Food, water and cosmetics laboratories count bacteria by diluting a sample in steps, spreading some of it on agar and counting the colonies. By hand this is slow, and results vary with the operator. They need a benchtop spiral plater with automatic dilution. It takes a sample, dilutes it from cup to cup, and lays it in a spiral of known volume on a turning Petri dish. Between samples it washes itself inside and out.

The machine stands on a crowded bench under a shelf and is wiped daily with alcohol and disinfectant. A spill on the work surface must not reach the inside, and that surface may have no open joints. A blocked line must stop the run, not burst anything. The stylus may not cut the agar, which is about 3.5 mm deep. Dishes of 55 and 150 mm will follow as accessories.

We are a small sheet-metal and machining firm, and sell this premium instrument through laboratory dealers, who also service it. Reliability and finish matter more than price. Our volume cannot pay for injection moulds, though small, simple form tools are possible. One fitter builds each machine with hand tools and a bench press.

| Need | Target or limit |
|---|---|
| Volume | 300 a year |
| Size, hoses unplugged | at most 450 wide, 480 deep, 330 mm high |
| Mass without bottles | at most 20 kg |
| Supply | 230 V, IEC C14 inlet, at most 65 W |
| Enclosure | IP10 |
| Dish | 90 mm to ISO 24998, foot 86 to 88 mm, 0.15 kg filled, 150 rpm |
| Dilution cups | six of 5 mL, 28 mm at the rim |
| Largest draw | 1,000 µL |
| Volume step | 0.5 µL or finer |
| Stylus load on agar | 2 to 8 g |
| Connections | GL45 bottles, USB type B |

---

**What the brief demands**

The forces are small: a few grams on the agar, a 0.15 kg dish, and the pressure in a thin tube. Three things are hard. Volume and position must stay in step along the spiral. Liquid must stay out of a machine with two shafts through its work surface. The housing must wipe clean without moulded parts.

**1. One arc for wash, cups and dish**

A gantry would need about 250 mm of travel from wash well to dish centre, with its guides above open cultures. I choose an arm that swings about one upright axis. Well, six cups and dish centre lie on one arc of about 136 mm, so one turning joint reaches them all. The cups are 14.6° apart, 34.6 mm centre to centre, which leaves 6.6 mm between 28 mm pockets.

**2. Low deck, tall tower**

The deck stands 94 mm over the bench. Behind it a tower, 121 mm deep and 289 mm high, holds the liquid handling. The metering drive is about 190 mm tall from motor to valve, so it cannot stand under the deck. Laid flat there, it would trap air and leak over the drives. The keypad slopes at 40° in front of the deck.

**3. A syringe sized by the volume step**

A peristaltic pump pulses, and its dose drifts as the tube wears. I use a 1 mL glass syringe of 6.5 mm bore (33.2 mm²) on a screw of 2 mm lead.

- A 200-step motor moves 0.01 mm per full step, or 0.33 µL. A 10 mm bore would give 0.79 µL and miss the target. I count full steps only, since the plunger's friction makes microsteps uncertain.
- 1,000 µL takes 30.1 mm. The carriage has 31.5 mm between its stops.
- The bought rotary valve bears 8 bar, which is 0.8 × 33.2 = 27 N on the plunger. The drive is rated at 60 N and peaks at 90 N, or 27 bar. A pressure sensor in the syringe's channel therefore stops it at 6 bar.

**4. A stylus that floats**

If the lift held the arm rigidly, any unevenness in the agar would make the tip cut in or lose contact. Instead a 6 mm rod pushes the arm up from below, through the hollow swivel shaft, and cannot pull it down. On the agar the arm lies under its own small imbalance.

- The rod works 12 mm from the pivot and the stylus 146 mm, so 5 mm of rod travel gives about 25° of tilt.
- On agar the arm stands at 11°. The tube's end is cut at that angle, so it lies flat.
- The stylus reaches 24 mm below the arm's underside. Over the near wall of a 15 mm high dish, the arm's underside clears by about 4 mm.
- A tungsten counterweight, 10 × 24 mm, sits 13 mm behind the pivot. Steel of equal mass needs 2.3 times the volume and would not turn inside the dome's 33 mm radius.
- A spring preloaded to 7.7 N carries the rod. It yields when a hand presses the tip with 7.7 × 12 / 146 = 0.6 N.

**5. Turning arm and dish**

Both shafts run in pairs of sealed ball bearings in flanged housings on one 6 mm aluminium chassis, which fixes their distance. Belts let the 42 mm steppers stand beside them.

- Swivel: 5:1. Its ball bearings have little friction, so microsteps count here: with 16, 2π × 136 / (200 × 5 × 16) = 0.05 mm at the stylus. Rated torque is 0.5 N m.
- Table: 2:1, so 150 rpm needs 300 rpm at the motor. Ring and dish, taken as a 0.75 kg disc 122 mm across, have 0.0014 kg m². Reaching speed in 0.5 s takes 0.044 N m, against 0.25 N m rated.

Swivel, table and syringe run from one time base while plating. Slotted optical switches give home on all five axes.

**6. Holding a dish whose foot varies**

Fixed jaws would be loose on an 86 mm foot or tight on 88 mm. Three extension springs stretch as chords across the dish ring. They close on 85.5 mm and their crowns lie on 90 mm, so either foot enters from above and is centred. The ring lifts off a 60 mm hub with three drive pins, for cleaning and for other dish sizes.

**7. Keeping liquid out**

- Each bearing housing's neck rises through the deck. A silicone ring, buttoned into the deck, fills the 3 mm gap at 20% squeeze. It does not touch the turning shaft, so it adds no drag.
- Rack and well stand on smooth clinched pins, not in open screw holes.
- The tower has two wet bays with white back walls and a drip pan under each window. Behind the bulkhead, two partitions keep mains, supply and main board in a dry middle cell. Pumps and hoses lie outside it, over weep holes.

**8. A housing without moulds**

A folded box leaves corner seams that hold culture. I bend apron, slope, deck, tower front and roof from one 1.5 mm sheet of 304 stainless. Two pressed cheeks carry the rounded rims. The butt welds lie beside these rims and cross only the sheet's plain bends, so they can be ground flush and polished.

Welding may move the housing by up to 2 mm. It is therefore lowered over the finished inside with 3 mm of room, the deck seals centre it on the necks, and its screws pass through slots.

**Making at 300 a year**

- *Sheet:* laser-cut and bent 304. Threads and studs are hardened clinch parts, because soft ones do not bite into stainless.
- *Cheeks:* pressed over a form block.
- *Spindle parts:* turned. Both bearing seats of a housing are bored in one chucking.
- *Chassis, pump frame, carriage, arm:* milled aluminium. A steel chassis would add about 1.4 kg.
- *Well, rack, pans:* machined polypropylene, which bears the disinfectant.
- *Door:* PET, laser-cut and bent hot.
- *Keypad:* embossed polyester.
- *Deck seals:* compression-moulded silicone, in small tools.
- *Bought:* motors, belts, bearings, rail, syringe, valves, pumps, couplings and the 24 V supply.

**Leads and hoses**

Every motor stands still, so no wire crosses a moving joint. Only the 1.6 mm PTFE stylus tube moves, in a free arch from valve to arm tip. Diluent and disinfectant enter through quick couplings on the right, and waste leaves on the left. The model still leads both inlet hoses into one bottle; each liquid needs its own, with a vent filter.

**Assembly and service**

1. Press in the clinch parts; weld, grind and polish the housing.
2. Build both spindles on the chassis, with motors, belts and lift.
3. Build syringe drive, valve, pumps, partitions, supply and main board onto the bulkhead.
4. Screw chassis and bulkhead to the tray, and plug in the leads between them.
5. Fit keypad, key board and seals to the housing, lower it, plug in the key board, add front floor and hatch, and tighten it where it centres.
6. Fit couplings, hoses and the remaining leads; close the rear cover.
7. Add head, arm, dome, table, well, rack, door and stylus; prime and calibrate.

The rear cover opens the main board, supply and pumps, a floor hatch the belts, and the front floor the key board.

**Check against the brief**

| Target | Verdict |
|---|---|
| Size, at most 450 × 480 × 330 mm | Met: about 396 × 424 × 289 mm; 442 mm wide with hose plugs in |
| Mass, at most 20 kg | Met: 16.6 kg, to be confirmed on the scale |
| 230 V, 65 W | Met on paper: 24 V × (0.8 A for motors + 5 × 0.17 A for pumps and valves) + 2.5 W for electronics = 42 W, about 50 W from the mains at 85% efficiency |
| IP10 | Met on paper: vents are 3 mm wide, and the largest opening in the bays' back wall, the syringe drive's slot, is 26 × 46 mm, under the 50 mm of the test |
| 90 mm dish, 150 rpm | Met by calculation |
| 55 and 150 mm dishes | Rings still to be designed. 150 mm is not met yet: with the stylus at the centre of a 15 mm high dish, the arm's underside would lie about 1 mm below the near rim, so it needs a longer stylus |
| Six cups | Pockets provided; fit to be tested with real cups |
| 1,000 µL; 0.5 µL step | Met; dose accuracy to be tested |
| Stylus load | Estimated at 5 g; to be tested |
| Spills, washing, blockage | To be tested. Nothing in the model senses a blocked drain yet, so that line needs a sensor. How far the pressure overshoots 6 bar at full syringe speed must be worked out against the valve's 8 bar |
| Daily wiping | Open: dome, dish ring, table hub and door handle are not anodised. The buyer must name the disinfectant; if it attacks aluminium, they need a coating |
| C14, GL45, USB B | Met: all three are in the model |
| 300 a year | Processes suit it; not costed |

**Weak spots**

- The stylus load depends on the tube's length: cut 6 mm short, it falls to an estimated 3.5 g.
- There are no encoders, so a lost step shows only at the next homing. This stays open: the controller must home after each plate, and reject the plate if steps were lost.
- PTFE ferrules creep. Their nuts stand 1.5 mm off the port so that they can be drawn up again.
- A leak in a bay runs out onto the bench, where it is seen but must be wiped up. From the waste side it may carry live bacteria, so a catch tray under the machine has still to be designed.

design.py (build123d, millimetres) builds the pieces and their assembly, and ends with product, the parts list, where each made piece names the folder of its shop programs. Its other words: bodies: what moves as one, the first standing still; joins: how the copies of a body hold; joints: a tree, each at 0 in the pose drawn; holds_by: the pair that keeps a setting, or hand, or load; flexible: thin and springy; stops: copies that meet at the end of a range; couples: gears, screws, belts and cables; followers: pushed along until they touch; cables: drawn only; order: each copy with the way it comes from, and how far; show: about six seconds of the product at work; beside: lies by the product; yearly: how many are made in a year; spec: the ratings, loads, sizes and flows of such a product; drives: what moves each axis; tools: tool points with their payload; unit: two parts of one bought reducer or screw. Part 1 of 4:

FILE: design.py
"""Spiral plater with automatic dilution: a swinging stylus arm, a dish turntable and a syringe pump in a stainless housing."""

import functools
import math

from build123d import *


# Housing
WIDTH, DEPTH, HEIGHT = 376, 418, 289
SIDE, FRONT, REAR = WIDTH / 2, -DEPTH / 2, DEPTH / 2
SHEET, THICK_SHEET = 1.5, 2
BOTTOM, DECK = 6, 94
TOWER = 88  # the tower's front face
CREASE, SLOPE = -130, 40  # where the keypad's slope leaves the deck, and its angle
EDGE_R, BEND_R, REAR_R, CORNER_R = 5, 10, 7, 22
LIP = 24  # return flanges under the front and behind the tower
SEAM_NOSE, SEAM_DECK, SEAM = 165.5, 175, 180  # the weld between skin and cheek, ground flush
SEAM_SLANT, SEAM_STEP = (100, 4), (106, 111)  # it runs outward on the slope and at the foot of the tower
SILL_END = 60  # the cheek's wide bottom flange ends here
PUMP_WINDOW, DRAIN_WINDOW, WINDOW_R = (82, 114, 174, 270), (-170, 114, -70, 165), 10  # x0, z0, x1, z1
INNER_HALF, WELD_ROOM = 179.5, 3  # the welded housing strays by up to 2; it is lowered over bulkhead, pans and tray with this much room
FLANGE_CUT, FLOOR_HALF, UPSTAND_HALF = (SILL_END + 20, 185), 185, SEAM - WELD_ROOM  # the cheeks' bottom flanges are cut back beside the bulkhead, and the floors lap under them
SLOT, SLOT_WASHER = (8.5, 7), (4.3, 12, 1)  # every screw into the housing passes a slot that lies across, and has a flanged head on a large washer
TRAY_Z, FLOOR_FRONT, TRAY_FRONT, FLOOR_GAP, UPSTAND = BOTTOM - SHEET, -203, -90, 0.5, 85
FRONT_SCREWS = [(-97, -195), (97, -195)]
SILL_SCREWS = [(172, -120), (172, -75), (172, 35)]  # each side
HATCH_OPENING, HATCH, HATCH_SCREWS = (-122, -58, 122, 104), (-127, -73, 127, 118), [(x, y) for x in (-80, 80) for y in (-66, 111)]
FEET = [(x, y) for y in (-165, 180) for x in (-150, 150)]
COVER_HALF, COVER_Z, COVER_LEG = 182, (68, 281), (158, BOTTOM + REAR_R)  # its legs close the gaps beside the upstand
LIP_SCREWS = [(x, 273) for x in (-140, 0, 140)]
UPSTAND_SCREWS = [(x, 76) for x in (-140, 0, 140)]
VENT, VENT_PITCH, VENT_COUNT, VENT_ROWS = (3, 36), 8, 15, (110, 240)
INLET_AT, INLET_CUT = (-40, 38), (47.5, 27.5)  # IEC 60320 C14 inlet
USB_AT, USB_CUT, USB_EARS = (30, 28), (13, 12), 29  # USB type B socket
EARTH_AT, LIP_EARTH, COVER_EARTH = (-8, 172), (-50, 273), (-30, 150)  # studs on tray, skin and rear cover
WEEP_HOLES, WEEP_D = [(side * x, y) for side in (-1, 1) for x, y in ((165, 155), (100, 185))], 6  # a leak in a wet cell runs out onto the bench
CLEAR = {2.5: 2.9, 3: 3.4, 4: 4.5}  # clearance holes
PITCH = {2.5: 0.45, 3: 0.5, 4: 0.7, 5: 0.8, 6: 1}
CLINCH_HOLE, SMALL_CLINCH_HOLE, STANDOFF_HOLE, STUD_HOLE, SMALL_STUD_HOLE = 5.4, 4.2, 4.2, 4, 3  # hardened clinch hardware, as stainless sheet asks

# Keypad: x, and the distance down the slope
FILM, OVERLAY, FILM_HALF, FILM_TOP, FILM_END, FILM_R = 0.5, 0.28, 182, 6.5, 99.5, 20
KEY_D, KEY_TOP_D, KEY_HOLE, LAMP_D = 13, 11, 10, 2.5
COLUMNS = [7.5 - 27.5 * k for k in range(6)]  # one for each cup
STOP_KEY = (COLUMNS[0], 81.5)
KEYS = [(-166, 24), *[(x, 33) for x in COLUMNS[:5]], *[(x, 56) for x in COLUMNS], (-11, 81.5), (50, 33), (33.5, 47), (50, 47), (50, 67), (33.5, 81.5), (50, 81.5),
        (107, 33), (107, 48.5), (107, 64), (107, 81.5), (164, 33), (164, 48.5), (152, 66), (152, 81.5), STOP_KEY]
LAMPS = [(-156, 22), (-156, 66.5), (-144, 66.5), *[(x, 44) for x in COLUMNS[:5]], *[(x, 66.5) for x in COLUMNS], (-54, 79.5), (-54, 84), (33.5, 33), (34, 67), (40, 67),
         *[(x, 34) for x in (68.5, 82, 96)], *[(x, 49) for x in (68.5, 81, 90, 96)], *[(x, 65) for x in (68.5, 75.5, 82.5, 91)], (68.5, 81.5),
         *[(125.5 + 7 * k, 34) for k in range(5)], (125.5, 49), (137.5, 66), (137.5, 81.5)]
PCB = 1.6
KEY_BOARD, KEY_BOARD_GAP, SWITCH_H = (-175, 16, 175, 91), 4, 5.05  # the switch as soldered
KEY_PLAY, KEY_FREE = 0.12, 15  # over the plunger, and the circle in which the overlay is not stuck down: a key closes at 0.37, with about 4 N
KEY_RISE = SWITCH_H + KEY_PLAY - KEY_BOARD_GAP - FILM
KEY_POSTS = [(-140, 24), (-115, 83), (-88, 22), (-34, 68), (-6, 22), (21, 74), (60, 22), (59, 57), (118, 73), (146, 54), (164, 22), (-152, 82)]
KEY_SOCKET, KEY_LEAD = (-150, 44), ("+5V", "GND", "SCK", "MOSI", "LATCH", "STOP", "ROW0", "ROW1", "ROW2", "ROW3")

# Axes
SWIVEL = (-13, 38)
ARC = 136  # the stylus's radius; well, cups and dish lie on it
WELL_ANGLE, CUP_ANGLE, CUP_PITCH, CUPS, TABLE_ANGLE = 180, 203.5, 14.6, 6, 326
PIVOT_BACK, PIVOT_Z, RAISED = 12, 113.5, 25  # the arm's pivot behind the swivel axis, and the arm's parked angle
ARM, STYLUS_DROP = 146, 26
STYLUS_BEVEL = 11  # the arm's angle on 3.5 of agar
WELL_INSET = 0.5  # the stylus leans inward as it dips
LIFT_DOWN, LIFT_UP = 4, 1  # travel of the push rod
STROKE = 30  # 1000 uL in a bore of 6.5
SYRINGE_TRAVEL = STROKE + 1.5  # between the carriage's stops, so that a full stroke takes up its backlash and touches neither


def polar(radius, angle, centre=(0, 0)):
    return centre[0] + radius * math.cos(math.radians(angle)), centre[1] + radius * math.sin(math.radians(angle))


WELL, TABLE = polar(ARC - WELL_INSET, WELL_ANGLE, SWIVEL), polar(ARC, TABLE_ANGLE, SWIVEL)
NOSE = DECK - (CREASE - FRONT) * math.tan(math.radians(SLOPE))
SLOPE_PLANE = Plane((0, CREASE, DECK), x_dir=(1, 0, 0), z_dir=(0, *polar(1, 90 + SLOPE)))

# Chassis and spindles
CHASSIS, CHASSIS_Z, CHASSIS_T = (-140, -86, 145, 84), 44, 6
CHASSIS_TOP = CHASSIS_Z + CHASSIS_T
POSTS, POST_D, POST_THREAD = [(x, y) for x in (-132, 137) for y in (-74, 72)], 12, 10
NECK_TOP, FLANGE_T, BEARING_FLOOR, HUB_Z, HUB_TOP = 97, 6, 47, 98, 106
SWIVEL_BEARING, TABLE_BEARING, PIVOT_BEARING = (15, 32, 9), (10, 26, 8), (3, 7, 3)  # ISO 15 sizes 6002, 6000 and 683
SWIVEL_GROOVE, TABLE_GROOVE, CLIP_T, CLIP_SLOT = 33.7, 27.2, 1.2, 1.3  # DIN 472 grooves
NECK_WALL, FLANGE_RIM, COLLAR, FLAT = 4, 10, 2, 1
SEAL_GAP, SEAL_GRIP, SEAL_SWELL = 3, 0.5, 0.25  # between neck and deck, and what the seal has over that on each side: it is squeezed by 20%
SEAL_T, SEAL_LIP, SEAL_PRESS, SEAL_BEAD = 2, 7, 0.4, (4.3, 2)  # over the deck; its lip's reach and preload; reach and height of the bead under the deck
SWIVEL_WAVE, TABLE_WAVE = (15.2, 22, 0.25, 0.9), (10.2, 16, 0.2, 0.8)  # bore, outside, sheet, working height
PULLEY_Z, PULLEY_L, PULLEY_HUB, BELT_W = 20, 16, 7, 6
BELT_Z, DISC_Z, DISC_R = PULLEY_Z + PULLEY_HUB + 4.5, PULLEY_Z + PULLEY_L, 36
SWIVEL_TEETH, TABLE_TEETH = (80, 16, 140), (40, 20, 100)  # wheel, pinion and belt of 2 mm pitch
SWIVEL_SPAN, TABLE_SPAN, LIFT_SPAN, TENSION = 89.7, 69.7, 54, 3
SWIVEL_MOTOR, TABLE_MOTOR, LIFT_MOTOR = polar(SWIVEL_SPAN, 180, SWIVEL), polar(TABLE_SPAN, 90, TABLE), polar(LIFT_SPAN, 270, SWIVEL)
NEMA17, NEMA14, MOTOR_PILOT, MOTOR_SHAFT = (42.3, 31), (35.2, 26), 22, 24  # NEMA faces: side and screw pitch
SCREW_D, NUT_D, NUT_FLANGE, NUT_T, NUT_PITCH, NUT_SCREW_HOLE, LEAD = 8, 10.2, 22, 3.5, 16, 3.2, 2  # Tr8 x 2 screw and nut
ROD_D, ROD_PLAY, ROD_TIP_R, BUSH_D, BUSH_L, LIFTER_Z = 6, 0.04, 2, 8, (25, 6), 14
STEM_D, STEM_END, ROD_GROOVE, E_CLIP_T, E_CLIP_SLOT = 4, 2, 3.2, 0.6, 0.65  # DIN 6799 groove
SPRING_WIRE, SPRING_D, SPRING_COILS, SPRING_FREE, SPRING_L = 0.6, 5.5, 10, 24, 16  # 7.7 N as fitted
LIFT_POST_AT, LIFT_POST_D, LIFT_GUIDE_D, WASHER_T = 16.5, 9, 6.4, 0.8  # beside the lift screw
VANE_Y, VANE_W, VANE_TOP = -28, 8, 33.5  # the lifter's vane cuts the beam 1 before the upper stop
DISC_NOTCH, SWIVEL_NOTCH, TABLE_NOTCH = 5, 85, 4  # depth, and degrees
CABLE_CLIPS, CLIP_RISE = [(-62, 70), (-62, 0), (60, 70), (60, 15)], 5  # under the chassis; they keep the leads off the belts
SENSOR_R, SENSOR_EARS, SENSOR_BASE = 43, 19, 3

# Head, arm and dome
DOME_D, DOME_Z, DOME_EQUATOR, DOME_WALL, DOME_CEILING = 74, 95.5, 116, 4, 11
SLOT_W, SLOT_Z = 15, (110, 141)
HEAD_D, LUG, LUG_IN, LUG_OUT, TAIL_NOTCH = 68, 4.5, 6.3, 11.5, (16.5, 28)
ROCKER_W, ROCKER_HUB, ROCKER_UNDER, TAIL, TAIL_R, TONGUE = 12, 5.5, 4, 13, 6.5, 63
KEEL, KEEL_X = 6, (18, 22, 38, 44)  # the rocker is deeper where the arm begins
WEIGHT_D, WEIGHT_L, WEIGHT_SEAT, PIN_PRESS = 10, 24, 10.04, 0.02
PIVOT_SEAT, PIVOT_HOLE, PIVOT_PIN_L = 7.02, 3.01, 22  # the bearings are bonded in, and the h8 pin slides through them and the lugs
PIVOT_SHOULDER, PIVOT_SHIM, PIVOT_SCREW_Y = 4.2, 0.25, -(LUG_IN + LUG_OUT) / 2  # shims and spacer touch the inner rings only
CHANNEL, CHANNEL_WALL, CHANNEL_DEPTH = (64, 140), 1.2, 3.2  # under the arm. Its weight leaves 5 N mm, and its tube adds 1 to 3: 5 g on the agar, and 4 or more at well and cups
ARM_ROOT, ARM_TAPER, ARM_W, ARM_TIP_W, ARM_T, ARM_SCREWS = 28, 50, 13, 9, 4, (34, 59)
HOLDER_D, HOLDER_SHANK, HOLDER_COLLAR, HOLDER_H, HOLDER_BORE, TUBE_D = 8, 5, 2, 5, 1.5, 1.6
HOLDER_FIT, BEAD_D, BEAD_L = 5.08, 5.3, 1.2
TUBE_WAY, HOLDER_GRIP, HOLDER_MOUTH = 1.7, 2.5, 2.5  # the tube slides in with 8 N

# Turntable: seats a 90 mm Petri dish to ISO 24998, 86 to 88 across its foot
RING_D, RING_Z, DISH_Z, GRIP_Z, GRIP_R, GRIP_TOP_R = 122, 95.5, 112, 120, 50, 54.5
COIL_D, COIL_AT, COIL_Z = 4.5, 45, 115.5  # three springs close on 85.5, and their crowns lie on 90: the foot comes down inside them
COIL_WIRE, COIL_SPAN, COIL_PIN, COIL_PIN_L = 0.7, 52, 2.5, 18  # 9 N between the pins
GROOVE_R, GROOVE_H, GROOVE_END_R, GROOVE_ANGLE = 54.5, 5, 7, 30
NOTCH_ANGLE, NOTCH_Z, NOTCH_R, NOTCH_W, NOTCH_FLANK = 76, 108, 46, 24, 30
MARK_D, MARK_W, MARK_DEPTH, SKIRT = 24, 1, 0.4, 5
HUB_D, HUB_LAND, HUB_RELIEF = 60, 2.5, 0.5  # so short a land can't wedge, however the ring is tipped
DRIVE_PIN, DRIVE_PIN_ROOM, DRIVE_PINS = 4, 3, [polar(20, NOTCH_ANGLE + 60 + 120 * k) for k in range(3)]  # one under each grip

# Rack for six 5 mL cups, and wash well
RACK_W, RACK_H, RACK_END, RACK_CORNER, RACK_EDGE = 36, 19, 8, 13, 2
POCKET_D, POCKET_FLOOR_D, POCKET_DEPTH, POCKET_FILLET = 28, 21, 16, 2
WELL_D, WELL_H, BASIN_D, BASIN_DEPTH, TROUGH_D, TROUGH_DEPTH, SPOUT_D, SPOUT_BORE, SPOUT_DEPTH = 58, 22, 48, 2, 38, 13, 12, 8, 18.5
WELL_FOOT, WELL_STEP, WELL_EDGE = 6, 0.5, 2.5  # its foot is set in, and its rim is rounded
WELL_PORTS = [(46, 14.5, 30), (20, 5, 0)]  # angle, height and rise: the trough's drain, and the spout's
PORT_SEATS, PORT_THREAD, PORT_BORE = [(11, 3.6), (8.5, 1)], 7.5, 2.5  # spot faces for the seals
PORT_SEAL, PORT_SEAL_SET = (5, 8, 1), 0.8  # bore, outside and thickness, and what is left of it under the fitting
DECK_PIN, PIN_L, PIN_SHANK = 4, 8, 0.5  # plain clinch pins, whose shank in the sheet is so much thicker
PIN_HOLE, PIN_DEPTH = 4.5, 7.5
KEY_PIN, KEY_PIN_HOLE = 5, 5.5  # the rack's second pin is thicker, so that it goes on one way only
RACK_PINS = [polar(ARC, CUP_ANGLE + k * CUP_PITCH) for k in (0.5, 4.5)]
WELL_PINS = [polar(24, a) for a in (135, 315)]

# Bulkhead and wet bays: x and z
BULKHEAD_Y, BULKHEAD_TOP, BULKHEAD_FLANGE = 120, 283, 24
BULKHEAD_BACK, LINER_Y = BULKHEAD_Y + THICK_SHEET, BULKHEAD_Y - THICK_SHEET
BULKHEAD_SCREWS = [(x, 135) for x in (-125, -55, 45, 125)]  # x and y
STAYS = [(-139, 249), (139, 249)]
GROMMETS, GROMMET, HOSE_GROMMET, DRAIN_GROMMET = [(-32, 108), (30, 108)], (20, 15), (6, 3), (8, 5)  # hole and bore
PARTITIONS, PARTITION_TOP, PARTITION_REAR, PARTITION_GAP = (-76, 61.5), 280.5, 206.5, 0.5  # their right faces; mains and boards lie between them
PARTITION_TABS, TAB_W, TAB_L, TAB_HOLE, PARTITION_GROMMET = (107, 267), 14, 17, 12, (176, 172)
LINER_KNEE, LINER_LIP = 96, 10  # the liner's foot slopes forward into the pan
PAN_W, PAN_FRONT, PAN_Z, PAN_FLOOR, PAN_WEIR, PAN_TOP, PAN_WALL, PAN_R = 122, 91.5, 68, 78, 88, 111, 4, 5.5
PANS, PAN_DRAIN_Y, PAN_OUTLET_X = [side * (INNER_HALF - PAN_W / 2) for side in (1, -1)], 105.5, 150
PAN_SCREWS, PAN_PILOT = [(x, (PAN_Z + PAN_FLOOR) / 2) for x in (-24, 24)], (2.2, 9)
SILL_SEAL, SILL_SEAL_Z = (3, 6), 107  # squeezed to 2 between the tower's front and the pan
PUMP_LINER, LINER_STEP, DRAIN_LINER = (76, INNER_HALF, 278), (144, 237), (-INNER_HALF, -58, 200)  # x0, x1, top
SHOWN_SCREW = (124, 186)
LINER_SCREWS = [(165, 103), (172, 272), (-170, 190), (-68, 103), SHOWN_SCREW]
SYRINGE_X, SYRINGE_Y, SYRINGE_TOP, BARREL_L, BARREL_D, BARREL_BORE = 110, 108, 224, 58, 9, 6.5
FINGER_Z, FINGER_T, FINGER_W, FINGER_SLOT = 140, 8, 22, (97, 107, 123, 153)
VALVE_AT, OUTLET_Z, VALVE_R, VALVE_T, FEED_ANGLE = (94, 225), 204, 11, 20, 50
VALVE_SCREWS, VALVE_PILOT, VALVE_SHOULDER, VALVE_FOOT = [(88.5, 200), (99.5, 200)], 16, 19.5, 7  # shoulder and feet stand on the steel, through the liner
PRESSURE_AT, PRESSURE_D, PRESSURE_L = (116, 229), 8, 22  # behind the valve, in the syringe's channel
PRESSURE_DEPTH, PRESSURE_CELL, VALVE_BORE = 6, 0.3, 0.8  # its M6 flat-bottom port, the gap before its diaphragm, and the valve's channels
PRESSURE_SEAL = (2.5, 4.2, 1)  # round the sensor's nose, on the port's floor; it is squeezed like the port seals
KNOB_D, KNOB_L, KNOB_R = 18, 28, 6  # the white cap over the stylus nut, which turns the tube to the left
TUBE_PORT, FERRULE_D, FERRULE_RIM, FERRULE_CONE, TUBE_NUT_H = 8, 4.4, 0.6, 3.6, 5  # M6 flat-bottom ports
TAKE_UP = 1.5  # tube nuts and syringe seal by the thrust of their tips, so each head stands this far off the port
TUBE_THREAD = TUBE_PORT - FERRULE_RIM - (FERRULE_D - FERRULE_CONE) / 2 + TAKE_UP
STYLUS_NUT_D, STYLUS_NUT_H, NUT_RELIEF = 12, 10, (4.7, 1.5)
GUIDE_DEPTH, GUIDE_GRIP, GUIDE_R, GUIDE_SLIT = 12, 0.1, 12.2, 1.5  # the cap's bore and its grip on the nut; the tube's bend, and the slit that holds it
STYLUS_CUT = 350  # the whole tube; 281 of it stand free between cap and holder
FEED_HOLE = (119, 249)
PINCH_VALVES = [(142.5, 214, 35), (164, 216.5, 35), (-90, 148, 90)]  # and the way that the hose runs through each
PINCH_D, PINCH_EARS, PINCH_FLANGE = 16, 28, 2
ELBOWS = [(152, 259, 0), (152, 244, 0), (-90, 186, 270), (-135, 178, 270)]  # and the way that the barb points
ELBOW_HOLE = 6
BAY_COUPLING = (-117, 125, 0)  # and its turn, with the latch on top at 0
COUPLING_HOLE, COUPLING_FLATS, COUPLING_PLAY = 12, 10.5, 0.2  # M12 x 1 neck with two flats
COUPLING_Y = 105  # a socket on the nut clears the liner by 2.5
SIDE_COUPLINGS = [(1, COUPLING_Y, 186, 90), (1, COUPLING_Y, 163, 90), (-1, COUPLING_Y, 137, 0)]  # side, y, z and turn: the latches on the right face the user
PUMPS, PUMP_EARS, PUMP_FLANGE = [(165, 54), (-165, 54)], [(9, 36), (-9, -36)], 3
WYES = [(165, 150), (-165, 122)]
LIQUID_SENSOR, CHECK_AT, CHECK_EAR = (165, 115), (-159, 165), 10
SUPPLY_AT, SUPPLY_HOLES, SUPPLY_BASE = (7, 54), [(43, 33), (-45, -36)], 2
BOARD_AT, BOARD, BOARD_HOLES, BOARD_GAP = (-7, 190), (130, 140), [(u, v) for u in (-60, 60) for v in (-65, 0, 65)] + [(-25, -54.5), (17, -54.5), (-11, 62)], 10
MOTOR_SOCKETS = [(-48 + 24 * k, -47) for k in range(5)]  # valve, syringe, table, lift, swivel; on the board
SENSOR_SOCKETS = [(-46 + 14 * k, -62) for k in range(5)]  # liquid, syringe, table, swivel, lift
VALVE_SOCKET, PRESSURE_SOCKET = (-57, 24), (-57, 42)
LOAD_SOCKETS = [(x, 62) for x in (-47, -35, -23, 1, 13)]  # feed pump, two feed valves, drain valve, drain pump
KEYPAD_SOCKET, POWER_SOCKET, USB_SOCKET = (37, -62), (42, 62), (-50, 14)

# Syringe drive, behind the bulkhead
FRAME, FRAME_STEP, FRAME_T, LEDGE_T = (72, 92, 152, 243), (124, 192), 8, 8
FRAME_BACK = BULKHEAD_BACK + FRAME_T
FRAME_STUDS, LEDGE_SCREWS, FRAME_EAR = [(80, 104), (80, 182), (126, 172)], (90, 130), (109, 252)
PUMP_SCREW_Y, RAIL_X, RAIL_Z, RAIL_L, RAIL_SCREWS = 153, 138, 139, 90, range(99, 180, 20)
RAIL_H, BLOCK_HOLES, CARRIAGE_T, PAD_T = 10, (15, 10), 17, 7.5
SYRINGE_SENSOR = (80, 146)  # the vane cuts its beam 2 before the upper stop
VALVE_MOTOR_L, VALVE_MOTOR_GAP, VALVE_SHAFT, VALVE_THREAD, GEARBOX_THREAD = 60, 16, 15, 9, 6
COUPLER_Z, COUPLER_PLAY, FLAG_Z, FLAG_R, FLAG_FLAT, FLAG_ANGLE = (-13.5, 4.5), 0.2, -8, 14, 8.5, 45  # forward from the frame's back; the flat's edge is home
BLADE_D, BLADE_T, BLADE_L, BLADE_PLAY = 9, 3, 5, 0.15

# Door over the pump window
DOOR_T, DOOR_GAP, WING_GAP, DOOR, DOOR_NOTCH = 4, 0.3, 1.8, (80, 112, 272), (106, 24)  # thickness and gaps
HINGE_X, HINGE_Y, HINGES, HINGE_H, HINGE_SCREW = 193.5, 106, (137, 247), 20, (115, 5)
LEAF_T, LEAF_SCREW_Y, DOOR_OPEN = 4, 98.5, 60
WING_CUT = (179, 149, 210, 200)  # x0, z0, x1, z1: the wing is cut away round the corner, so that a finger reaches both latches
KNUCKLE_R, HINGE_PIN, HEEL_R = 3, 3, 6  # the leaves' heels meet before the door reaches the couplings
HANDLE, HANDLE_T, MAGNET_X, MAGNET, MAGNET_L = (55, 165, 93, 185), 6, 65, 10, (10, 4)

# Bottles with GL45 necks: x, y, diameter, height, and the way that the cap's hose port lies
BOTTLES = [(-320, 0, 101, 225, 190), (402, 220, 101, 225, 330), (272, 62, 86, 176, 175), (392, 74, 70, 138, 70)]  # waste, spare, feed, spare
CAP_D, CAP_H, PORT_AT, CAP_PORT = 54, 25, 10, 5.4

LOW = (Align.CENTER, Align.CENTER, Align.MIN)
HIGH = (Align.CENTER, Align.CENTER, Align.MAX)
UP, DOWN, LEFT, RIGHT, FORE, AFT = (0, 0, 1), (0, 0, -1), (-1, 0, 0), (1, 0, 0), (0, -1, 0), (0, 1, 0)


def outline(points, plane=Plane.XY, bevel=False):
    """A sketch through (a, b) corners; a third number rounds that corner, or bevels it."""
    with BuildSketch(plane) as sketch:
        with BuildLine():
            Polyline(*[p[:2] for p in points], close=True)
        make_face()
        for a, b, size in (p for p in points if len(p) > 2 and p[2]):
            (chamfer if bevel else fillet)(sketch.vertices().sort_by_distance((a, b, 0))[0], size)
    return sketch.sketch


def lathe(*points):
    """The half section of a round piece: (radius, z) corners, with a chamfer as the third number."""
    return outline(points, Plane.XZ, bevel=True)


def window(box, radius, plane=Plane.XY):
    a0, b0, a1, b1 = box
    return outline([(a0, b0, radius), (a1, b0, radius), (a1, b1, radius), (a0, b1, radius)], plane)


def shifted(path, gap, closed=False):
    """The path (a, b, radius) moved to its right by gap, its radii following."""
    moved = []
    for k, p in enumerate(path):
        ways = [(Vector(*path[(i + 1) % len(path)][:2]) - Vector(*path[i][:2])).normalized() for i in (k - 1, k) if closed or 0 <= i < len(path) - 1]
        first, last = (Vector(w.Y, -w.X) for w in (ways[0], ways[-1]))
        at = Vector(*p[:2]) + (first + last) * (gap / (1 + first.dot(last)))
        moved.append((at.X, at.Y, p[2] + math.copysign(1, ways[0].cross(ways[-1]).Z) * gap if len(p) > 2 else 0))
    return moved


def folded(path, thickness, plane):
    """The section of a bent sheet: one face follows the path (a, b, radius), and the metal lies to its right."""
    return outline([*path, *shifted(path, thickness)[::-1]], plane)


def facing(y):
    """The upright plane at y, with x and z as its coordinates; it faces the user."""
    return Plane.XZ.offset(-y)


def holes(plane, depth, *groups):
    """Round holes into the face on that plane; each group is (diameter, places)."""
    with BuildPart() as drills:
        with BuildSketch(plane):
            for diameter, places in groups:
                with Locations(*[p[:2] for p in places]):
                    Circle(diameter / 2)
        extrude(amount=-depth)
    return drills.part


def slots(plane, places):
    """Slots through a sheet, for the screws that go into the welded housing."""
    with BuildPart() as cuts:
        with BuildSketch(plane):
            with Locations(*places):
                SlotOverall(*SLOT)
        extrude(amount=-SHEET)
    return cuts.part


def coupling_neck(play=0):
    """The section of a quick coupling's threaded neck, with its two flats."""
    with BuildSketch() as neck:
        Circle((COUPLING_HOLE + play) / 2)
        Rectangle(COUPLING_FLATS + play, 2 * COUPLING_HOLE, mode=Mode.INTERSECT)
    return neck.sketch


def keyed_holes(plane, depth, places):
    """Double-D holes that keep the couplings from turning; each place is (a, b, turn)."""
    with BuildPart() as cuts:
        with BuildSketch(plane):
            with Locations(*[Location((a, b), turn) for a, b, turn in places]):
                add(coupling_neck(COUPLING_PLAY))
        extrude(amount=-depth)
    return cuts.part


def tapped(size, depth):
    """A blind tapped hole below its mouth, drilled three pitches deeper than the thread."""
    with BuildPart() as hole:
        Cylinder(size / 2, depth, align=HIGH)
        Cylinder((size - PITCH[size]) / 2, depth + 3 * PITCH[size], align=HIGH)
    return hole.part


def square(pitch, centre=(0, 0)):
    across, along = pitch if isinstance(pitch, tuple) else (pitch, pitch)
    return [(centre[0] + i * across / 2, centre[1] + k * along / 2) for i in (-1, 1) for k in (-1, 1)]


def pair(span, angle, centre=(0, 0)):
    return [polar(way * span / 2, angle, centre) for way in (-1, 1)]


def neck_d(bearing):
    return bearing[1] + 2 * NECK_WALL


def flange_screws(bearing, centre=(0, 0)):
    return [polar((neck_d(bearing) + FLANGE_RIM) / 2, a, centre) for a in (45, 135, 225, 315)]


*RACK_STUDS, KEY_STUD = [(SWIVEL[0] + x, SWIVEL[1] + y) for x, y in RACK_PINS]
DECK_PINS = RACK_STUDS + [(WELL[0] + x, WELL[1] + y) for x, y in WELL_PINS]
SPINDLE_SENSORS = [polar(SENSOR_R, 0, SWIVEL), polar(SENSOR_R, 180, TABLE)]
LIFT_SENSOR = (LIFT_MOTOR[0], LIFT_MOTOR[1] + VANE_Y + THICK_SHEET / 2)
LIFT_POST = polar(LIFT_POST_AT, 0, LIFT_MOTOR)
CHASSIS_SENSOR_SCREWS = [p for at in (*SPINDLE_SENSORS, LIFT_SENSOR) for p in pair(SENSOR_EARS, 90, at)]
PINCH_STUDS = [p for x, z, _ in PINCH_VALVES for p in pair(PINCH_EARS, 90, (x, z))]
PUMP_STUDS = [(x - u, z + v) for x, z in PUMPS for u, v in PUMP_EARS]
LIQUID_STUDS = pair(SENSOR_EARS, 0, LIQUID_SENSOR)
SUPPLY_STUDS = [(SUPPLY_AT[0] - u, SUPPLY_AT[1] + v) for u, v in SUPPLY_HOLES]
PARTITION_STUDS = [(x - TAB_HOLE, z) for x in PARTITIONS for z in PARTITION_TABS]
CHECK_STUD = (CHECK_AT[0] + CHECK_EAR, CHECK_AT[1])
UNIT_STUDS = PINCH_STUDS + PUMP_STUDS + LIQUID_STUDS + SUPPLY_STUDS + PARTITION_STUDS + [CHECK_STUD]
PAN_FIXINGS = [(pan + x, z) for pan in PANS for x, z in PAN_SCREWS]
PAN_OUTLETS = [(math.copysign(PAN_OUTLET_X, pan), PAN_DRAIN_Y) for pan in PANS]
BOARD_POSTS = [(BOARD_AT[0] - u, BOARD_AT[1] + v) for u, v in BOARD_HOLES]
HINGE_SCREWS = [(HINGE_SCREW[0], z + way * HINGE_SCREW[1]) for z in HINGES for way in (-1, 1)]
LEAF_SCREWS = [(LEAF_SCREW_Y, z) for _, z in HINGE_SCREWS]
BAY_HOLES = [(PINCH_D + 0.5, PINCH_VALVES), (ELBOW_HOLE + 0.2, ELBOWS), (PRESSURE_D + 1, [PRESSURE_AT])]


def on_slope(places):
    return [(x, -down) for x, down in places]


# Housing

PROFILE = [(FRONT, BOTTOM), (FRONT, NOSE), (CREASE, DECK, BEND_R), (TOWER, DECK, BEND_R), (TOWER, HEIGHT, BEND_R), (REAR, HEIGHT, REAR_R), (REAR, BOTTOM, REAR_R)]


@functools.cache
def housing_form(inset):
    """The housing as one solid, its faces set in by inset."""
    with BuildPart() as form:
        extrude(outline(shifted(PROFILE, inset, closed=True), Plane.YZ), amount=SIDE - inset, both=True)
        fillet(form.edges().filter_by(Axis.Z).group_by(Axis.Y)[0], CORNER_R - inset)
        smooth = form.edges().filter_by(Axis.X).filter_by_position(Axis.Y, FRONT + CORNER_R, REAR + 1) + form.edges().filter_by(Axis.Z).filter_by_position(Axis.Y, FRONT - 1, CREASE)
        fillet([edge for edge in form.edges() if edge not in smooth], EDGE_R - inset)
    return form.part


def both_halves(half):
    """The corners of a half outline, and their mirror image."""
    return [*half, *[(-a, *rest) for a, *rest in half[::-1]]]


def between_seams():
    """What lies between the two welds: narrow at the nose, wider on the deck, and widest on the tower."""
    with BuildPart() as middle:
        extrude(outline(both_halves(on_slope([(SEAM_NOSE, DEPTH), *zip((SEAM_NOSE, SEAM_DECK), SEAM_SLANT), (SEAM_DECK, -DEPTH)])), SLOPE_PLANE), amount=DEPTH, both=True)
        extrude(outline(both_halves([*zip((SEAM_DECK, SEAM), SEAM_STEP), (SEAM, HEIGHT + 1)]), facing(TOWER)), amount=DEPTH, both=True)
        with Locations((0, TOWER + THICK_SHEET, 0)):
            Box(2 * SEAM, DEPTH, HEIGHT, align=(Align.CENTER, Align.MIN, Align.MIN))
    return middle.part


def make_skin():
    """Apron, keypad slope, deck, tower front and roof, bent from one polished sheet."""
    path = [(FRONT + LIP, BOTTOM), (FRONT, BOTTOM, EDGE_R), (FRONT, NOSE, EDGE_R), *PROFILE[2:6], (REAR, HEIGHT - LIP)]
    with BuildPart() as skin:
        extrude(folded(path, SHEET, Plane.YZ), amount=SIDE, both=True)
        add(between_seams(), mode=Mode.INTERSECT)
        for box in (PUMP_WINDOW, DRAIN_WINDOW):
            extrude(window(box, WINDOW_R, facing(TOWER)), amount=SHEET, both=True, mode=Mode.SUBTRACT)
        add(holes(Plane.XY.offset(DECK), SHEET, (neck_d(SWIVEL_BEARING) + 2 * SEAL_GAP, [SWIVEL]), (neck_d(TABLE_BEARING) + 2 * SEAL_GAP, [TABLE]),
                  (DECK_PIN + PIN_SHANK, DECK_PINS), (KEY_PIN + PIN_SHANK, [KEY_STUD])), mode=Mode.SUBTRACT)
        add(holes(SLOPE_PLANE, SHEET, (KEY_HOLE, on_slope(KEYS)), (LAMP_D, on_slope(LAMPS)), (STANDOFF_HOLE, on_slope(KEY_POSTS))), mode=Mode.SUBTRACT)
        add(holes(Plane.XY.offset(BOTTOM + SHEET), SHEET, (CLINCH_HOLE, FRONT_SCREWS)), mode=Mode.SUBTRACT)
        add(holes(facing(REAR - SHEET), SHEET, (CLINCH_HOLE, LIP_SCREWS), (STUD_HOLE, [LIP_EARTH])), mode=Mode.SUBTRACT)
    return skin.part


def flange_notch():
    """Where a cheek's bottom flange passes bulkhead, pans and pumps"""
    (first, last), edge = FLANGE_CUT, INNER_HALF + WELD_ROOM
    return [(SEAM_NOSE, SILL_END), (edge, first), (edge, last - WELD_ROOM), (SEAM, last), (SEAM_NOSE, last)]


def cheek(side):
    """A side of the housing with its rounded rim and front corner, pressed over a form block."""
    with BuildPart() as plain:
        Box(SIDE + 1, DEPTH + 20, HEIGHT + 1, align=(Align.MIN, Align.CENTER, Align.MIN))
        add(between_seams(), mode=Mode.SUBTRACT)
        extrude(outline([(SEAM_NOSE, FRONT - 10), (SEAM_NOSE, SILL_END), (SEAM, FLANGE_CUT[0]), (SEAM, FRONT - 10)]), amount=BOTTOM + 2 * EDGE_R, dir=(0, 0, 1))
        extrude(outline(flange_notch()), amount=BOTTOM + 2 * EDGE_R, dir=(0, 0, 1), mode=Mode.SUBTRACT)
        add(housing_form(0), mode=Mode.INTERSECT)
        add(housing_form(SHEET), mode=Mode.SUBTRACT)
        add(holes(Plane.XY.offset(BOTTOM + SHEET), SHEET, (CLINCH_HOLE, SILL_SCREWS)), mode=Mode.SUBTRACT)
        add(keyed_holes(Plane.YZ.offset(SIDE), SHEET, [at for s, *at in SIDE_COUPLINGS if s == side]), mode=Mode.SUBTRACT)
    return plain.part


def make_right_cheek():
    with BuildPart() as right:
        add(cheek(1))
        add(holes(Plane.YZ.offset(SIDE), SHEET, (SMALL_CLINCH_HOLE, HINGE_SCREWS)), mode=Mode.SUBTRACT)
    return right.part


def make_left_cheek():
    with BuildPart() as left:
        add(cheek(-1))
        mirror(about=Plane.YZ, mode=Mode.REPLACE)
    return left.part


FLOOR_SCREWS = FRONT_SCREWS + [(side * x, y) for side in (-1, 1) for x, y in SILL_SCREWS]


def make_front_floor():
    """Comes off alone, so that the key board can be changed from below"""
    edge, corner = TRAY_FRONT - FLOOR_GAP, CORNER_R - EDGE_R
    with BuildPart() as floor:
        extrude(outline(both_halves([(FLOOR_HALF, edge, 2), (FLOOR_HALF, FLOOR_FRONT, corner)])), amount=SHEET, dir=(0, 0, 1))
        add(slots(Plane.XY.offset(SHEET), [at for at in FLOOR_SCREWS if at[1] < TRAY_FRONT]), mode=Mode.SUBTRACT)
    return floor.part


def make_hatch():
    """Covers the way to belts, pulleys, lifter, home switches and the pans' hoses"""
    with BuildPart() as hatch:
        extrude(window(HATCH, WINDOW_R), amount=SHEET, dir=(0, 0, 1))
        add(holes(Plane.XY.offset(SHEET), SHEET, (CLEAR[3], HATCH_SCREWS)), mode=Mode.SUBTRACT)
    return hatch.part


def make_tray():
    """The floor, with an upstand for the sockets"""
    with BuildPart() as tray:
        extrude(folded([(REAR, UPSTAND), (REAR, TRAY_Z, 2 * SHEET), (TRAY_FRONT, TRAY_Z)], SHEET, Plane.YZ), amount=UPSTAND_HALF, both=True)
        extrude(window((-FLOOR_HALF, TRAY_FRONT, FLOOR_HALF, REAR - REAR_R), 2, Plane.XY.offset(TRAY_Z)), amount=SHEET, dir=(0, 0, 1))
        add(slots(Plane.XY.offset(BOTTOM), [at for at in FLOOR_SCREWS if at[1] > TRAY_FRONT]), mode=Mode.SUBTRACT)
        extrude(window(HATCH_OPENING, WINDOW_R, Plane.XY.offset(TRAY_Z)), amount=SHEET, both=True, mode=Mode.SUBTRACT)
        add(holes(Plane.XY.offset(BOTTOM), SHEET, (CLEAR[4], POSTS + BULKHEAD_SCREWS), (SMALL_CLINCH_HOLE, HATCH_SCREWS), (STUD_HOLE, [EARTH_AT]),
                  (WEEP_D, WEEP_HOLES), (DRAIN_GROMMET[0], PAN_OUTLETS)), mode=Mode.SUBTRACT)
        add(holes(facing(REAR - SHEET), SHEET, (CLINCH_HOLE, UPSTAND_SCREWS), (CLEAR[3], pair(USB_EARS, 0, USB_AT))), mode=Mode.SUBTRACT)
        with BuildSketch(facing(REAR)):
            for at, cut in ((INLET_AT, INLET_CUT), (USB_AT, USB_CUT)):
                with Locations(at):
                    RectangleRounded(*cut, 1)
        extrude(amount=SHEET, mode=Mode.SUBTRACT)
    return tray.part


COVER_SCREWS = UPSTAND_SCREWS + STAYS


def make_rear_cover():
    """Service cover, with two rows of vents"""
    with BuildPart() as cover:
        with BuildSketch():
            add(outline(both_halves([(COVER_LEG[0], COVER_Z[0], EDGE_R), (*COVER_LEG, EDGE_R), (COVER_HALF, COVER_LEG[1], EDGE_R), (COVER_HALF, COVER_Z[1], EDGE_R)])))
            with Locations(*COVER_SCREWS):
                Circle(CLEAR[4] / 2, mode=Mode.SUBTRACT)
            with Locations(COVER_EARTH):
                Circle(STUD_HOLE / 2, mode=Mode.SUBTRACT)
            with Locations(*[(0, z) for z in VENT_ROWS]), GridLocations(VENT_PITCH, 0, VENT_COUNT, 1):
                SlotOverall(VENT[1], VENT[0], rotation=90, mode=Mode.SUBTRACT)
        extrude(amount=SHEET)
        add(slots(Plane.XY.offset(SHEET), LIP_SCREWS), mode=Mode.SUBTRACT)
    return cover.part


def make_bulkhead():
    """The back wall of the bays; behind it, on its studs, hang the dry cell's boards and the two wet cells' pumps and valves"""
    path = [(BULKHEAD_Y + BULKHEAD_FLANGE, BOTTOM), (BULKHEAD_Y, BOTTOM, 2 * THICK_SHEET), (BULKHEAD_Y, BULKHEAD_TOP, 2 * THICK_SHEET), (BULKHEAD_Y + BULKHEAD_FLANGE, BULKHEAD_TOP)]
    with BuildPart() as bulkhead:
        extrude(folded(path, THICK_SHEET, Plane.YZ), amount=INNER_HALF, both=True)
        extrude(window(FINGER_SLOT, 1, facing(BULKHEAD_Y)), amount=THICK_SHEET, both=True, mode=Mode.SUBTRACT)
        add(holes(facing(BULKHEAD_Y), THICK_SHEET, *BAY_HOLES, (GROMMET[0], GROMMETS), (CLEAR[4], STAYS), (STUD_HOLE, FRAME_STUDS), (HOSE_GROMMET[0], [FEED_HOLE]), (STANDOFF_HOLE, BOARD_POSTS),
                  (VALVE_PILOT + 1, [VALVE_AT]), (CLEAR[3], VALVE_SCREWS + PAN_FIXINGS), (SMALL_STUD_HOLE, UNIT_STUDS + WYES), (SMALL_CLINCH_HOLE, LINER_SCREWS)), mode=Mode.SUBTRACT)
        add(keyed_holes(facing(BULKHEAD_Y), THICK_SHEET, [BAY_COUPLING]), mode=Mode.SUBTRACT)
        add(holes(Plane.XY.offset(BOTTOM + THICK_SHEET), THICK_SHEET, (CLINCH_HOLE, BULKHEAD_SCREWS)), mode=Mode.SUBTRACT)
    return bulkhead.part


def make_partition():
    """Stands from floor to roof between the dry cell and a wet one; it is notched over the bulkhead's foot and in front of the housing's lip"""
    front, floor, step, root = BULKHEAD_BACK + PARTITION_GAP, BOTTOM + PARTITION_GAP, BULKHEAD_Y + BULKHEAD_FLANGE + PARTITION_GAP, BULKHEAD_BACK + 3 * THICK_SHEET
    notch, lip = REAR - SHEET - WELD_ROOM, HEIGHT - LIP - WELD_ROOM
    corners = [(front, floor + THICK_SHEET, 3), (step, floor + THICK_SHEET), (step, floor), (PARTITION_REAR, floor, 3), (PARTITION_REAR, lip - 2), (notch, lip), (notch, PARTITION_TOP, 3), (front, PARTITION_TOP, 3)]
    with BuildPart() as wall:
        extrude(outline(corners, Plane.YZ, bevel=True), amount=THICK_SHEET, dir=(-1, 0, 0))
        for z in PARTITION_TABS:
            with Locations((0, root, z)):  # reliefs beside the tab
                Box(2 * TAB_L, 2 * LIP, TAB_W + 2 * THICK_SHEET, align=(Align.CENTER, Align.MAX, Align.CENTER), mode=Mode.SUBTRACT)
            extrude(folded([(0, root), (0, BULKHEAD_BACK, 2 * THICK_SHEET), (-TAB_L, BULKHEAD_BACK)], THICK_SHEET, Plane.XY.offset(z)), amount=TAB_W / 2, both=True)
        add(holes(facing(BULKHEAD_BACK), THICK_SHEET, (CLEAR[3], [(-TAB_HOLE, z) for z in PARTITION_TABS])), mode=Mode.SUBTRACT)
        add(holes(Plane.YZ, THICK_SHEET, (GROMMET[0], [PARTITION_GROMMET])), mode=Mode.SUBTRACT)
    return wall.part


def pan_room(z, rear):
    return window((PAN_WALL - PAN_W / 2, PAN_FRONT + PAN_WALL, PAN_W / 2 - PAN_WALL, rear), PAN_R, Plane.XY.offset(z))


def make_drip_pan():
    """Fills the gap under a bay's window from wall to wall. It is wiped through the window, and its hose leads a leak out onto the bench"""
    with BuildPart() as pan:
        extrude(window((-PAN_W / 2, PAN_FRONT, PAN_W / 2, BULKHEAD_Y), 1, Plane.XY.offset(PAN_Z)), amount=PAN_TOP - PAN_Z, dir=(0, 0, 1))
        chamfer(pan.faces().sort_by(Axis.Z)[-1].edges(), 0.8)  # leads the sill's seal on
        for z, rear in ((PAN_FLOOR, BULKHEAD_Y - PAN_WALL), (PAN_WEIR, BULKHEAD_Y + 2 * PAN_R)):
            extrude(pan_room(z, rear), amount=PAN_TOP - z, dir=(0, 0, 1), mode=Mode.SUBTRACT)
        add(holes(Plane.XY.offset(PAN_FLOOR), PAN_FLOOR - PAN_Z, (5, [(0, PAN_DRAIN_Y)])), mode=Mode.SUBTRACT)
        add(holes(facing(BULKHEAD_Y - PAN_PILOT[1]), PAN_PILOT[1], (PAN_PILOT[0], PAN_SCREWS)), mode=Mode.SUBTRACT)
    return pan.part


def liner(x0, x1, top, pan):
    """A white back wall for a wet bay; its foot hangs over the rear wall of the pan."""
    path, side = [(BULKHEAD_Y, top), (BULKHEAD_Y, LINER_KNEE, 3 * THICK_SHEET), (BULKHEAD_Y - LINER_LIP, LINER_KNEE - LINER_LIP)], PAN_WALL + 1
    with BuildPart() as wall:
        extrude(folded(path, THICK_SHEET, Plane.YZ.offset(x0)), amount=x1 - x0, dir=(1, 0, 0))
        with Locations(*[(x, BULKHEAD_Y, PAN_TOP + 1) for x, _ in pair(PAN_W, 0, (pan, 0))]):
            Box(2 * side, 4 * LINER_LIP, PAN_TOP, align=HIGH, mode=Mode.SUBTRACT)
        add(holes(facing(LINER_Y), THICK_SHEET, *BAY_HOLES, (CLEAR[3], LINER_SCREWS), (VALVE_SHOULDER + 0.5, [VALVE_AT]), (VALVE_FOOT + 0.5, VALVE_SCREWS)), mode=Mode.SUBTRACT)
    return wall.part


def make_pump_liner():
    with BuildPart() as wall:
        add(liner(*PUMP_LINER, PANS[0]))
        for box in (FINGER_SLOT, (PUMP_LINER[0] - 5, LINER_STEP[1], LINER_STEP[0], HEIGHT)):
            extrude(window(box, 1, facing(LINER_Y)), amount=THICK_SHEET, both=True, mode=Mode.SUBTRACT)
    return wall.part


def make_drain_liner():
    with BuildPart() as wall:
        add(liner(*DRAIN_LINER, PANS[1]))
        add(keyed_holes(facing(LINER_Y), THICK_SHEET, [BAY_COUPLING]), mode=Mode.SUBTRACT)
    return wall.part


def film_outline():
    return outline([(-FILM_HALF, -FILM_TOP, 1), (-FILM_HALF, -FILM_END, FILM_R), (FILM_HALF, -FILM_END, FILM_R), (FILM_HALF, -FILM_TOP, 1)])


def key_hollows():
    with BuildPart() as hollows:
        with Locations(*on_slope(KEYS)):
            Cone(KEY_D / 2 - OVERLAY / 2, KEY_TOP_D / 2 - OVERLAY / 2, KEY_RISE, align=LOW)
    return hollows.part


def make_keypad():
    """The green polyester overlay, with embossed keys and a window for each lamp."""
    with BuildPart() as keypad:
        extrude(film_outline(), amount=OVERLAY, dir=(0, 0, 1))
        with Locations(*[(x, y, OVERLAY) for x, y in on_slope(KEYS)]):
            Cone(KEY_D / 2, KEY_TOP_D / 2, KEY_RISE, align=LOW)
        add(key_hollows(), mode=Mode.SUBTRACT)
        add(holes(Plane.XY.offset(OVERLAY), OVERLAY, (LAMP_D, on_slope(LAMPS))), mode=Mode.SUBTRACT)
    return keypad.part


def make_window_film():
    """Clear adhesive film under the overlay: it seals the lamps' windows"""
    with BuildPart() as film:
        extrude(film_outline(), amount=FILM, dir=(0, 0, 1))
        add(holes(Plane.XY.offset(FILM), FILM, (KEY_FREE, on_slope(KEYS))), mode=Mode.SUBTRACT)
    return film.part


def make_key_board():
    x0, top, x1, end = KEY_BOARD
    with BuildPart() as board:
        extrude(window((x0, -end, x1, -top), 3), amount=PCB, dir=(0, 0, 1))
        add(holes(Plane.XY.offset(PCB), PCB, (3.2, on_slope(KEY_POSTS))), mode=Mode.SUBTRACT)
    return board.part


def make_main_board():
    with BuildPart() as board:
        with BuildSketch():
            RectangleRounded(*BOARD, 3)
            with Locations(*BOARD_HOLES):
                Circle(3.2 / 2, mode=Mode.SUBTRACT)
        extrude(amount=PCB)
    return board.part


DOOR_FACE, DOOR_SIDE = TOWER - DOOR_GAP - DOOR_T, SIDE + WING_GAP + DOOR_T


def make_door():
    """Clear door over the pump window; it wraps round the tower's corner to its hinges."""
    x0, z0, z1 = DOOR
    with BuildPart() as door:
        extrude(folded([(DOOR_SIDE, HINGE_Y - 3.5), (DOOR_SIDE, DOOR_FACE, EDGE_R + DOOR_GAP + DOOR_T), (x0, DOOR_FACE)], DOOR_T, Plane.XY.offset(z0)), amount=z1 - z0, dir=(0, 0, 1))
        fillet(door.edges().filter_by(Axis.Y).group_by(Axis.X)[0], WINDOW_R + 2)
        extrude(window((x0 - 20, OUTLET_Z - DOOR_NOTCH[1] / 2, DOOR_NOTCH[0], OUTLET_Z + DOOR_NOTCH[1] / 2), WINDOW_R, facing(DOOR_FACE)), amount=DOOR_T, both=True, mode=Mode.SUBTRACT)
        extrude(window(WING_CUT, 4, facing(DOOR_FACE)), amount=DOOR_FACE - HINGE_Y, mode=Mode.SUBTRACT)
        add(holes(Plane.YZ.offset(DOOR_SIDE), DOOR_T, (CLEAR[2.5], LEAF_SCREWS)), mode=Mode.SUBTRACT)
    return door.part


HANDLE_Z = (HANDLE[1] + HANDLE[3]) / 2

def make_door_handle():
    with BuildPart() as handle:
        extrude(window(HANDLE, 3), amount=HANDLE_T, dir=(0, 0, 1))
        chamfer(handle.faces().sort_by(Axis.Z)[-1].edges(), 0.5)
        with BuildSketch():
            with Locations((MAGNET_X, HANDLE_Z)):
                RectangleRounded(MAGNET + 0.2, MAGNET + 0.2, 1.6)
        extrude(amount=HANDLE_T, mode=Mode.SUBTRACT)
    return handle.part


# Chassis and spindles; round pieces stand on their axis at their own height


def make_chassis():
    """Carries both spindles and their three motors"""
    with BuildPart() as chassis:
        with BuildSketch():
            add(window(CHASSIS, 8))
            for at, way in ((SWIVEL_MOTOR, 0), (TABLE_MOTOR, 90)):  # slots to tension the belts
                with Locations(at):
                    SlotCenterToCenter(TENSION, MOTOR_PILOT + 1, rotation=way, mode=Mode.SUBTRACT)
                with Locations(*square(NEMA17[1], at)):
                    SlotCenterToCenter(TENSION, CLEAR[3], rotation=way, mode=Mode.SUBTRACT)
        extrude(amount=CHASSIS_T)
        add(holes(Plane.XY.offset(CHASSIS_T), CHASSIS_T, *CHASSIS_BORES, (CLEAR[3], square(NEMA17[1], LIFT_MOTOR)), (CLEAR[4], POSTS), (4, FLANGE_SCREWS + [LIFT_POST]), (3, CHASSIS_SENSOR_SCREWS)), mode=Mode.SUBTRACT)
    return chassis.part


CHASSIS_BORES = [(neck_d(SWIVEL_BEARING), [SWIVEL]), (neck_d(TABLE_BEARING), [TABLE]), (MOTOR_PILOT + 0.2, [LIFT_MOTOR])]
FLANGE_SCREWS = flange_screws(SWIVEL_BEARING, SWIVEL) + flange_screws(TABLE_BEARING, TABLE)


def post(length):
    """A spacer with M4 in both ends"""
    with BuildPart() as spacer:
        revolve(lathe((0, 0), (POST_D / 2, 0, 0.5), (POST_D / 2, length, 0.5), (0, length)))
        with Locations(Location((0, 0, length)), Location((0, 0, 0), (180, 0, 0))):
            add(tapped(4, POST_THREAD), mode=Mode.SUBTRACT)
    return spacer.part


def make_chassis_post():
    return post(CHASSIS_Z - BOTTOM)


def make_stay():
    return post(REAR - BULKHEAD_BACK)


def spindle_housing(bearing, groove):
    """A flanged housing for two bearings; its neck rises through the deck"""
    bore, neck = bearing[1] / 2, neck_d(bearing) / 2
    with BuildPart() as housing:
        revolve(lathe((bore - 2.5, CHASSIS_Z), (neck - 0.03, CHASSIS_Z, 0.5), (neck - 0.03, CHASSIS_TOP), (neck + FLANGE_RIM, CHASSIS_TOP, 0.3), (neck + FLANGE_RIM, CHASSIS_TOP + FLANGE_T, 0.3),
                      (neck, CHASSIS_TOP + FLANGE_T), (neck, NECK_TOP, 0.8), (bore, NECK_TOP, 0.3), (bore, BEARING_FLOOR), (bore - 2.5, BEARING_FLOOR)))
        with Locations((0, 0, DECK)):
            Cylinder(groove / 2, CLIP_SLOT, align=LOW, mode=Mode.SUBTRACT)
        add(holes(Plane.XY.offset(CHASSIS_TOP + FLANGE_T), FLANGE_T, (CLEAR[4], flange_screws(bearing))), mode=Mode.SUBTRACT)
    return housing.part


def make_swivel_housing():
    return spindle_housing(SWIVEL_BEARING, SWIVEL_GROOVE)


def make_table_housing():
    return spindle_housing(TABLE_BEARING, TABLE_GROOVE)


def sleeve(bore, outside, z0, z1):
    with BuildPart() as tube:
        revolve(lathe((bore / 2, z0), (outside / 2, z0, 0.3), (outside / 2, z1, 0.3), (bore / 2, z1)))
    return tube.part


def outer_spacer(bearing):
    """Between the outer rings"""
    return sleeve(bearing[1] - 4, bearing[1] - 0.2, BEARING_FLOOR + bearing[2], DECK - bearing[2])


def inner_spacer(bearing, wave):
    """Carries the wave washer's preload to the lower inner ring"""
    return sleeve(bearing[0] + 0.2, bearing[0] + 2 * COLLAR + 1, DISC_Z + SHEET + wave[3], BEARING_FLOOR)


def make_swivel_spacer():
    return outer_spacer(SWIVEL_BEARING)


def make_table_spacer():
    return outer_spacer(TABLE_BEARING)


def make_swivel_sleeve():
    return inner_spacer(SWIVEL_BEARING, SWIVEL_WAVE)


def make_table_sleeve():
    return inner_spacer(TABLE_BEARING, TABLE_WAVE)


SHAFT_Z = (PULLEY_Z + 0.5, HUB_TOP - 1)
SHAFT_FLATS = [(SHAFT_Z[0], DISC_Z + SHEET + 0.5), (HUB_Z + 1, SHAFT_Z[1])]


def spindle(bearing):
    """A shaft with a collar on the upper bearing, and flats for the pulley and the hub"""
    seat, end = bearing[0] / 2, bearing[0] / 2 - 0.02
    with BuildPart() as shaft:
        revolve(lathe((0, SHAFT_Z[0]), (end, SHAFT_Z[0], 0.5), (end, BEARING_FLOOR - 1), (seat, BEARING_FLOOR - 0.5), (seat, DECK), (seat + COLLAR, DECK), (seat + COLLAR, HUB_Z),
                      (end, HUB_Z), (end, SHAFT_Z[1], 0.5), (0, SHAFT_Z[1])))
        for z0, z1 in SHAFT_FLATS:
            with Locations((0, seat, z0)):
                Box(bearing[0], 2 * FLAT, z1 - z0, align=LOW, mode=Mode.SUBTRACT)
    return shaft.part


def make_hollow_shaft():
    with BuildPart() as shaft:
        add(spindle(SWIVEL_BEARING))
        with Locations((0, 0, SHAFT_Z[1])):
            Hole(BUSH_D / 2)
    return shaft.part


def make_table_spindle():
    return spindle(TABLE_BEARING)


def index_disc(bearing, notch):
    """Keyed on the shaft's flat; the notch's edge is home, and a long notch tells on which side of it the axis stands"""
    with BuildPart() as disc:
        with BuildSketch():
            Circle(DISC_R)
            add(outline([(0, 0), polar(2 * DISC_R, 0), polar(2 * DISC_R, notch)]), mode=Mode.SUBTRACT)
            Circle(DISC_R - DISC_NOTCH)
            Circle(bearing[0] / 2 + 0.1, mode=Mode.SUBTRACT)
            with Locations((0, bearing[0] / 2 + 0.1)):
                Rectangle(bearing[0], 2 * FLAT)
        extrude(amount=SHEET)
    return disc.part


def make_swivel_disc():
    return index_disc(SWIVEL_BEARING, SWIVEL_NOTCH)


def make_table_disc():
    return index_disc(TABLE_BEARING, TABLE_NOTCH)


def deck_seal(bearing):
    """A moulded ring that is buttoned into the deck and rides with it. The neck squeezes its waist against the hole's edge, and its lip presses on the deck; drawn free"""
    bore, waist, (bead, drop) = -SEAL_GRIP, SEAL_GAP + SEAL_SWELL, SEAL_BEAD
    foot = -SHEET - drop
    section = [(bore, SEAL_T, 0.5), (waist, SEAL_T, 2), (SEAL_LIP, 0), (SEAL_LIP, -SEAL_PRESS), (SEAL_LIP - 0.5, -SEAL_PRESS), (bead, 0), (waist, 0),
               (waist, -SHEET), (bead, -SHEET), (bead, -SHEET - 0.5), (SEAL_GAP - 0.3, foot), (1, foot), (bore, -SHEET, 1)]
    with BuildPart() as seal:
        revolve(outline([(neck_d(bearing) / 2 + out, *rest) for out, *rest in section], Plane.XZ))
    return seal.part


def make_swivel_seal():
    return deck_seal(SWIVEL_BEARING)


def make_table_seal():
    return deck_seal(TABLE_BEARING)


def rod_tip(angle):
    """Height of the centre of the push rod's tip when the arm rests on it at that angle."""
    return PIVOT_Z + PIVOT_BACK * math.tan(math.radians(angle)) - (ROCKER_UNDER + ROD_TIP_R) / math.cos(math.radians(angle))


ROD_SHOULDER = LIFTER_Z + THICK_SHEET + SPRING_L


def make_push_rod():
    """Lifts the arm through the hollow shaft. It only pushes, so the stylus floats on the agar; its stem slides in the lifter"""
    foot, tip, radius, stem = LIFTER_Z - STEM_END, rod_tip(RAISED), (ROD_D - ROD_PLAY) / 2, STEM_D / 2
    with BuildPart() as rod:
        with BuildSketch(Plane.XZ):
            with BuildLine():
                Polyline((0, tip + ROD_TIP_R), (0, foot), (stem - 0.3, foot), (stem, foot + 0.3), (stem, ROD_SHOULDER), (radius, ROD_SHOULDER), (radius, tip - 2), (ROD_TIP_R, tip - 1), (ROD_TIP_R, tip))
                RadiusArc((ROD_TIP_R, tip), (0, tip + ROD_TIP_R), -ROD_TIP_R)
            make_face()
        revolve()
        with Locations((0, 0, LIFTER_Z - E_CLIP_T)):
            add(make_ring(ROD_GROOVE, ROD_D, E_CLIP_SLOT), mode=Mode.SUBTRACT)
    return rod.part


def make_relief_spring():
    """Carries the rod on the lifter. It gives way when a hand presses the arm down onto the dome's slot"""
    with BuildPart() as spring:
        Cylinder(SPRING_D / 2, SPRING_L, align=LOW)
        Hole(SPRING_D / 2 - SPRING_WIRE)
    return spring.part


def make_lifter():
    """Joins the lift nut to the push rod; its bent-up vane enters the top switch"""
    hub, lobe, nose = NUT_FLANGE / 2 + 2, LIFT_POST_AT + 7.5, LIFT_SPAN + 8
    with BuildPart() as lifter:
        extrude(folded([(nose, 0), (VANE_Y, 0, 2 * THICK_SHEET), (VANE_Y, VANE_TOP - LIFTER_Z)], THICK_SHEET, Plane.YZ), amount=VANE_W / 2, both=True)
        extrude(outline([(-hub, -hub, 3), (lobe, -hub, 5), (lobe, 8, 10), (7, nose, 3), (-7, nose, 3), (-hub, hub, 10)]), amount=THICK_SHEET, dir=(0, 0, 1))
        with BuildSketch():
            Circle(NUT_D / 2 + 0.1)
            SlotCenterToCenter(NUT_PITCH, NUT_SCREW_HOLE, rotation=90)
        extrude(amount=THICK_SHEET, mode=Mode.SUBTRACT)
        add(holes(Plane.XY.offset(THICK_SHEET), THICK_SHEET, (STEM_D + 0.2, [(0, LIFT_SPAN)]), (LIFT_GUIDE_D + 0.6, [(LIFT_POST_AT, 0)])), mode=Mode.SUBTRACT)
    return lifter.part


LIFT_STOPS = (LIFTER_Z - LIFT_DOWN, LIFTER_Z + THICK_SHEET + LIFT_UP)


def make_lift_post():
    """Hangs under the chassis and keeps the lifter from turning; its shoulder is the upper stop, and a washer on its end the lower"""
    (low, high), bore = LIFT_STOPS, CLEAR[4] / 2
    with BuildPart() as guide:
        revolve(lathe((bore, low), (LIFT_GUIDE_D / 2, low, 0.3), (LIFT_GUIDE_D / 2, high), (LIFT_POST_D / 2, high), (LIFT_POST_D / 2, CHASSIS_Z, 0.3), (bore, CHASSIS_Z)))
    return guide.part


# Head and arm; the arm's pieces lie along x from the pivot

SET_SCREW_Z = (HUB_Z + HUB_TOP) / 2
DOME_SCREW_ANGLE, DOME_THREAD = 60, 7
CEILING_Z = DOME_EQUATOR + math.sqrt((DOME_D / 2 - DOME_WALL) ** 2 - DOME_CEILING ** 2)
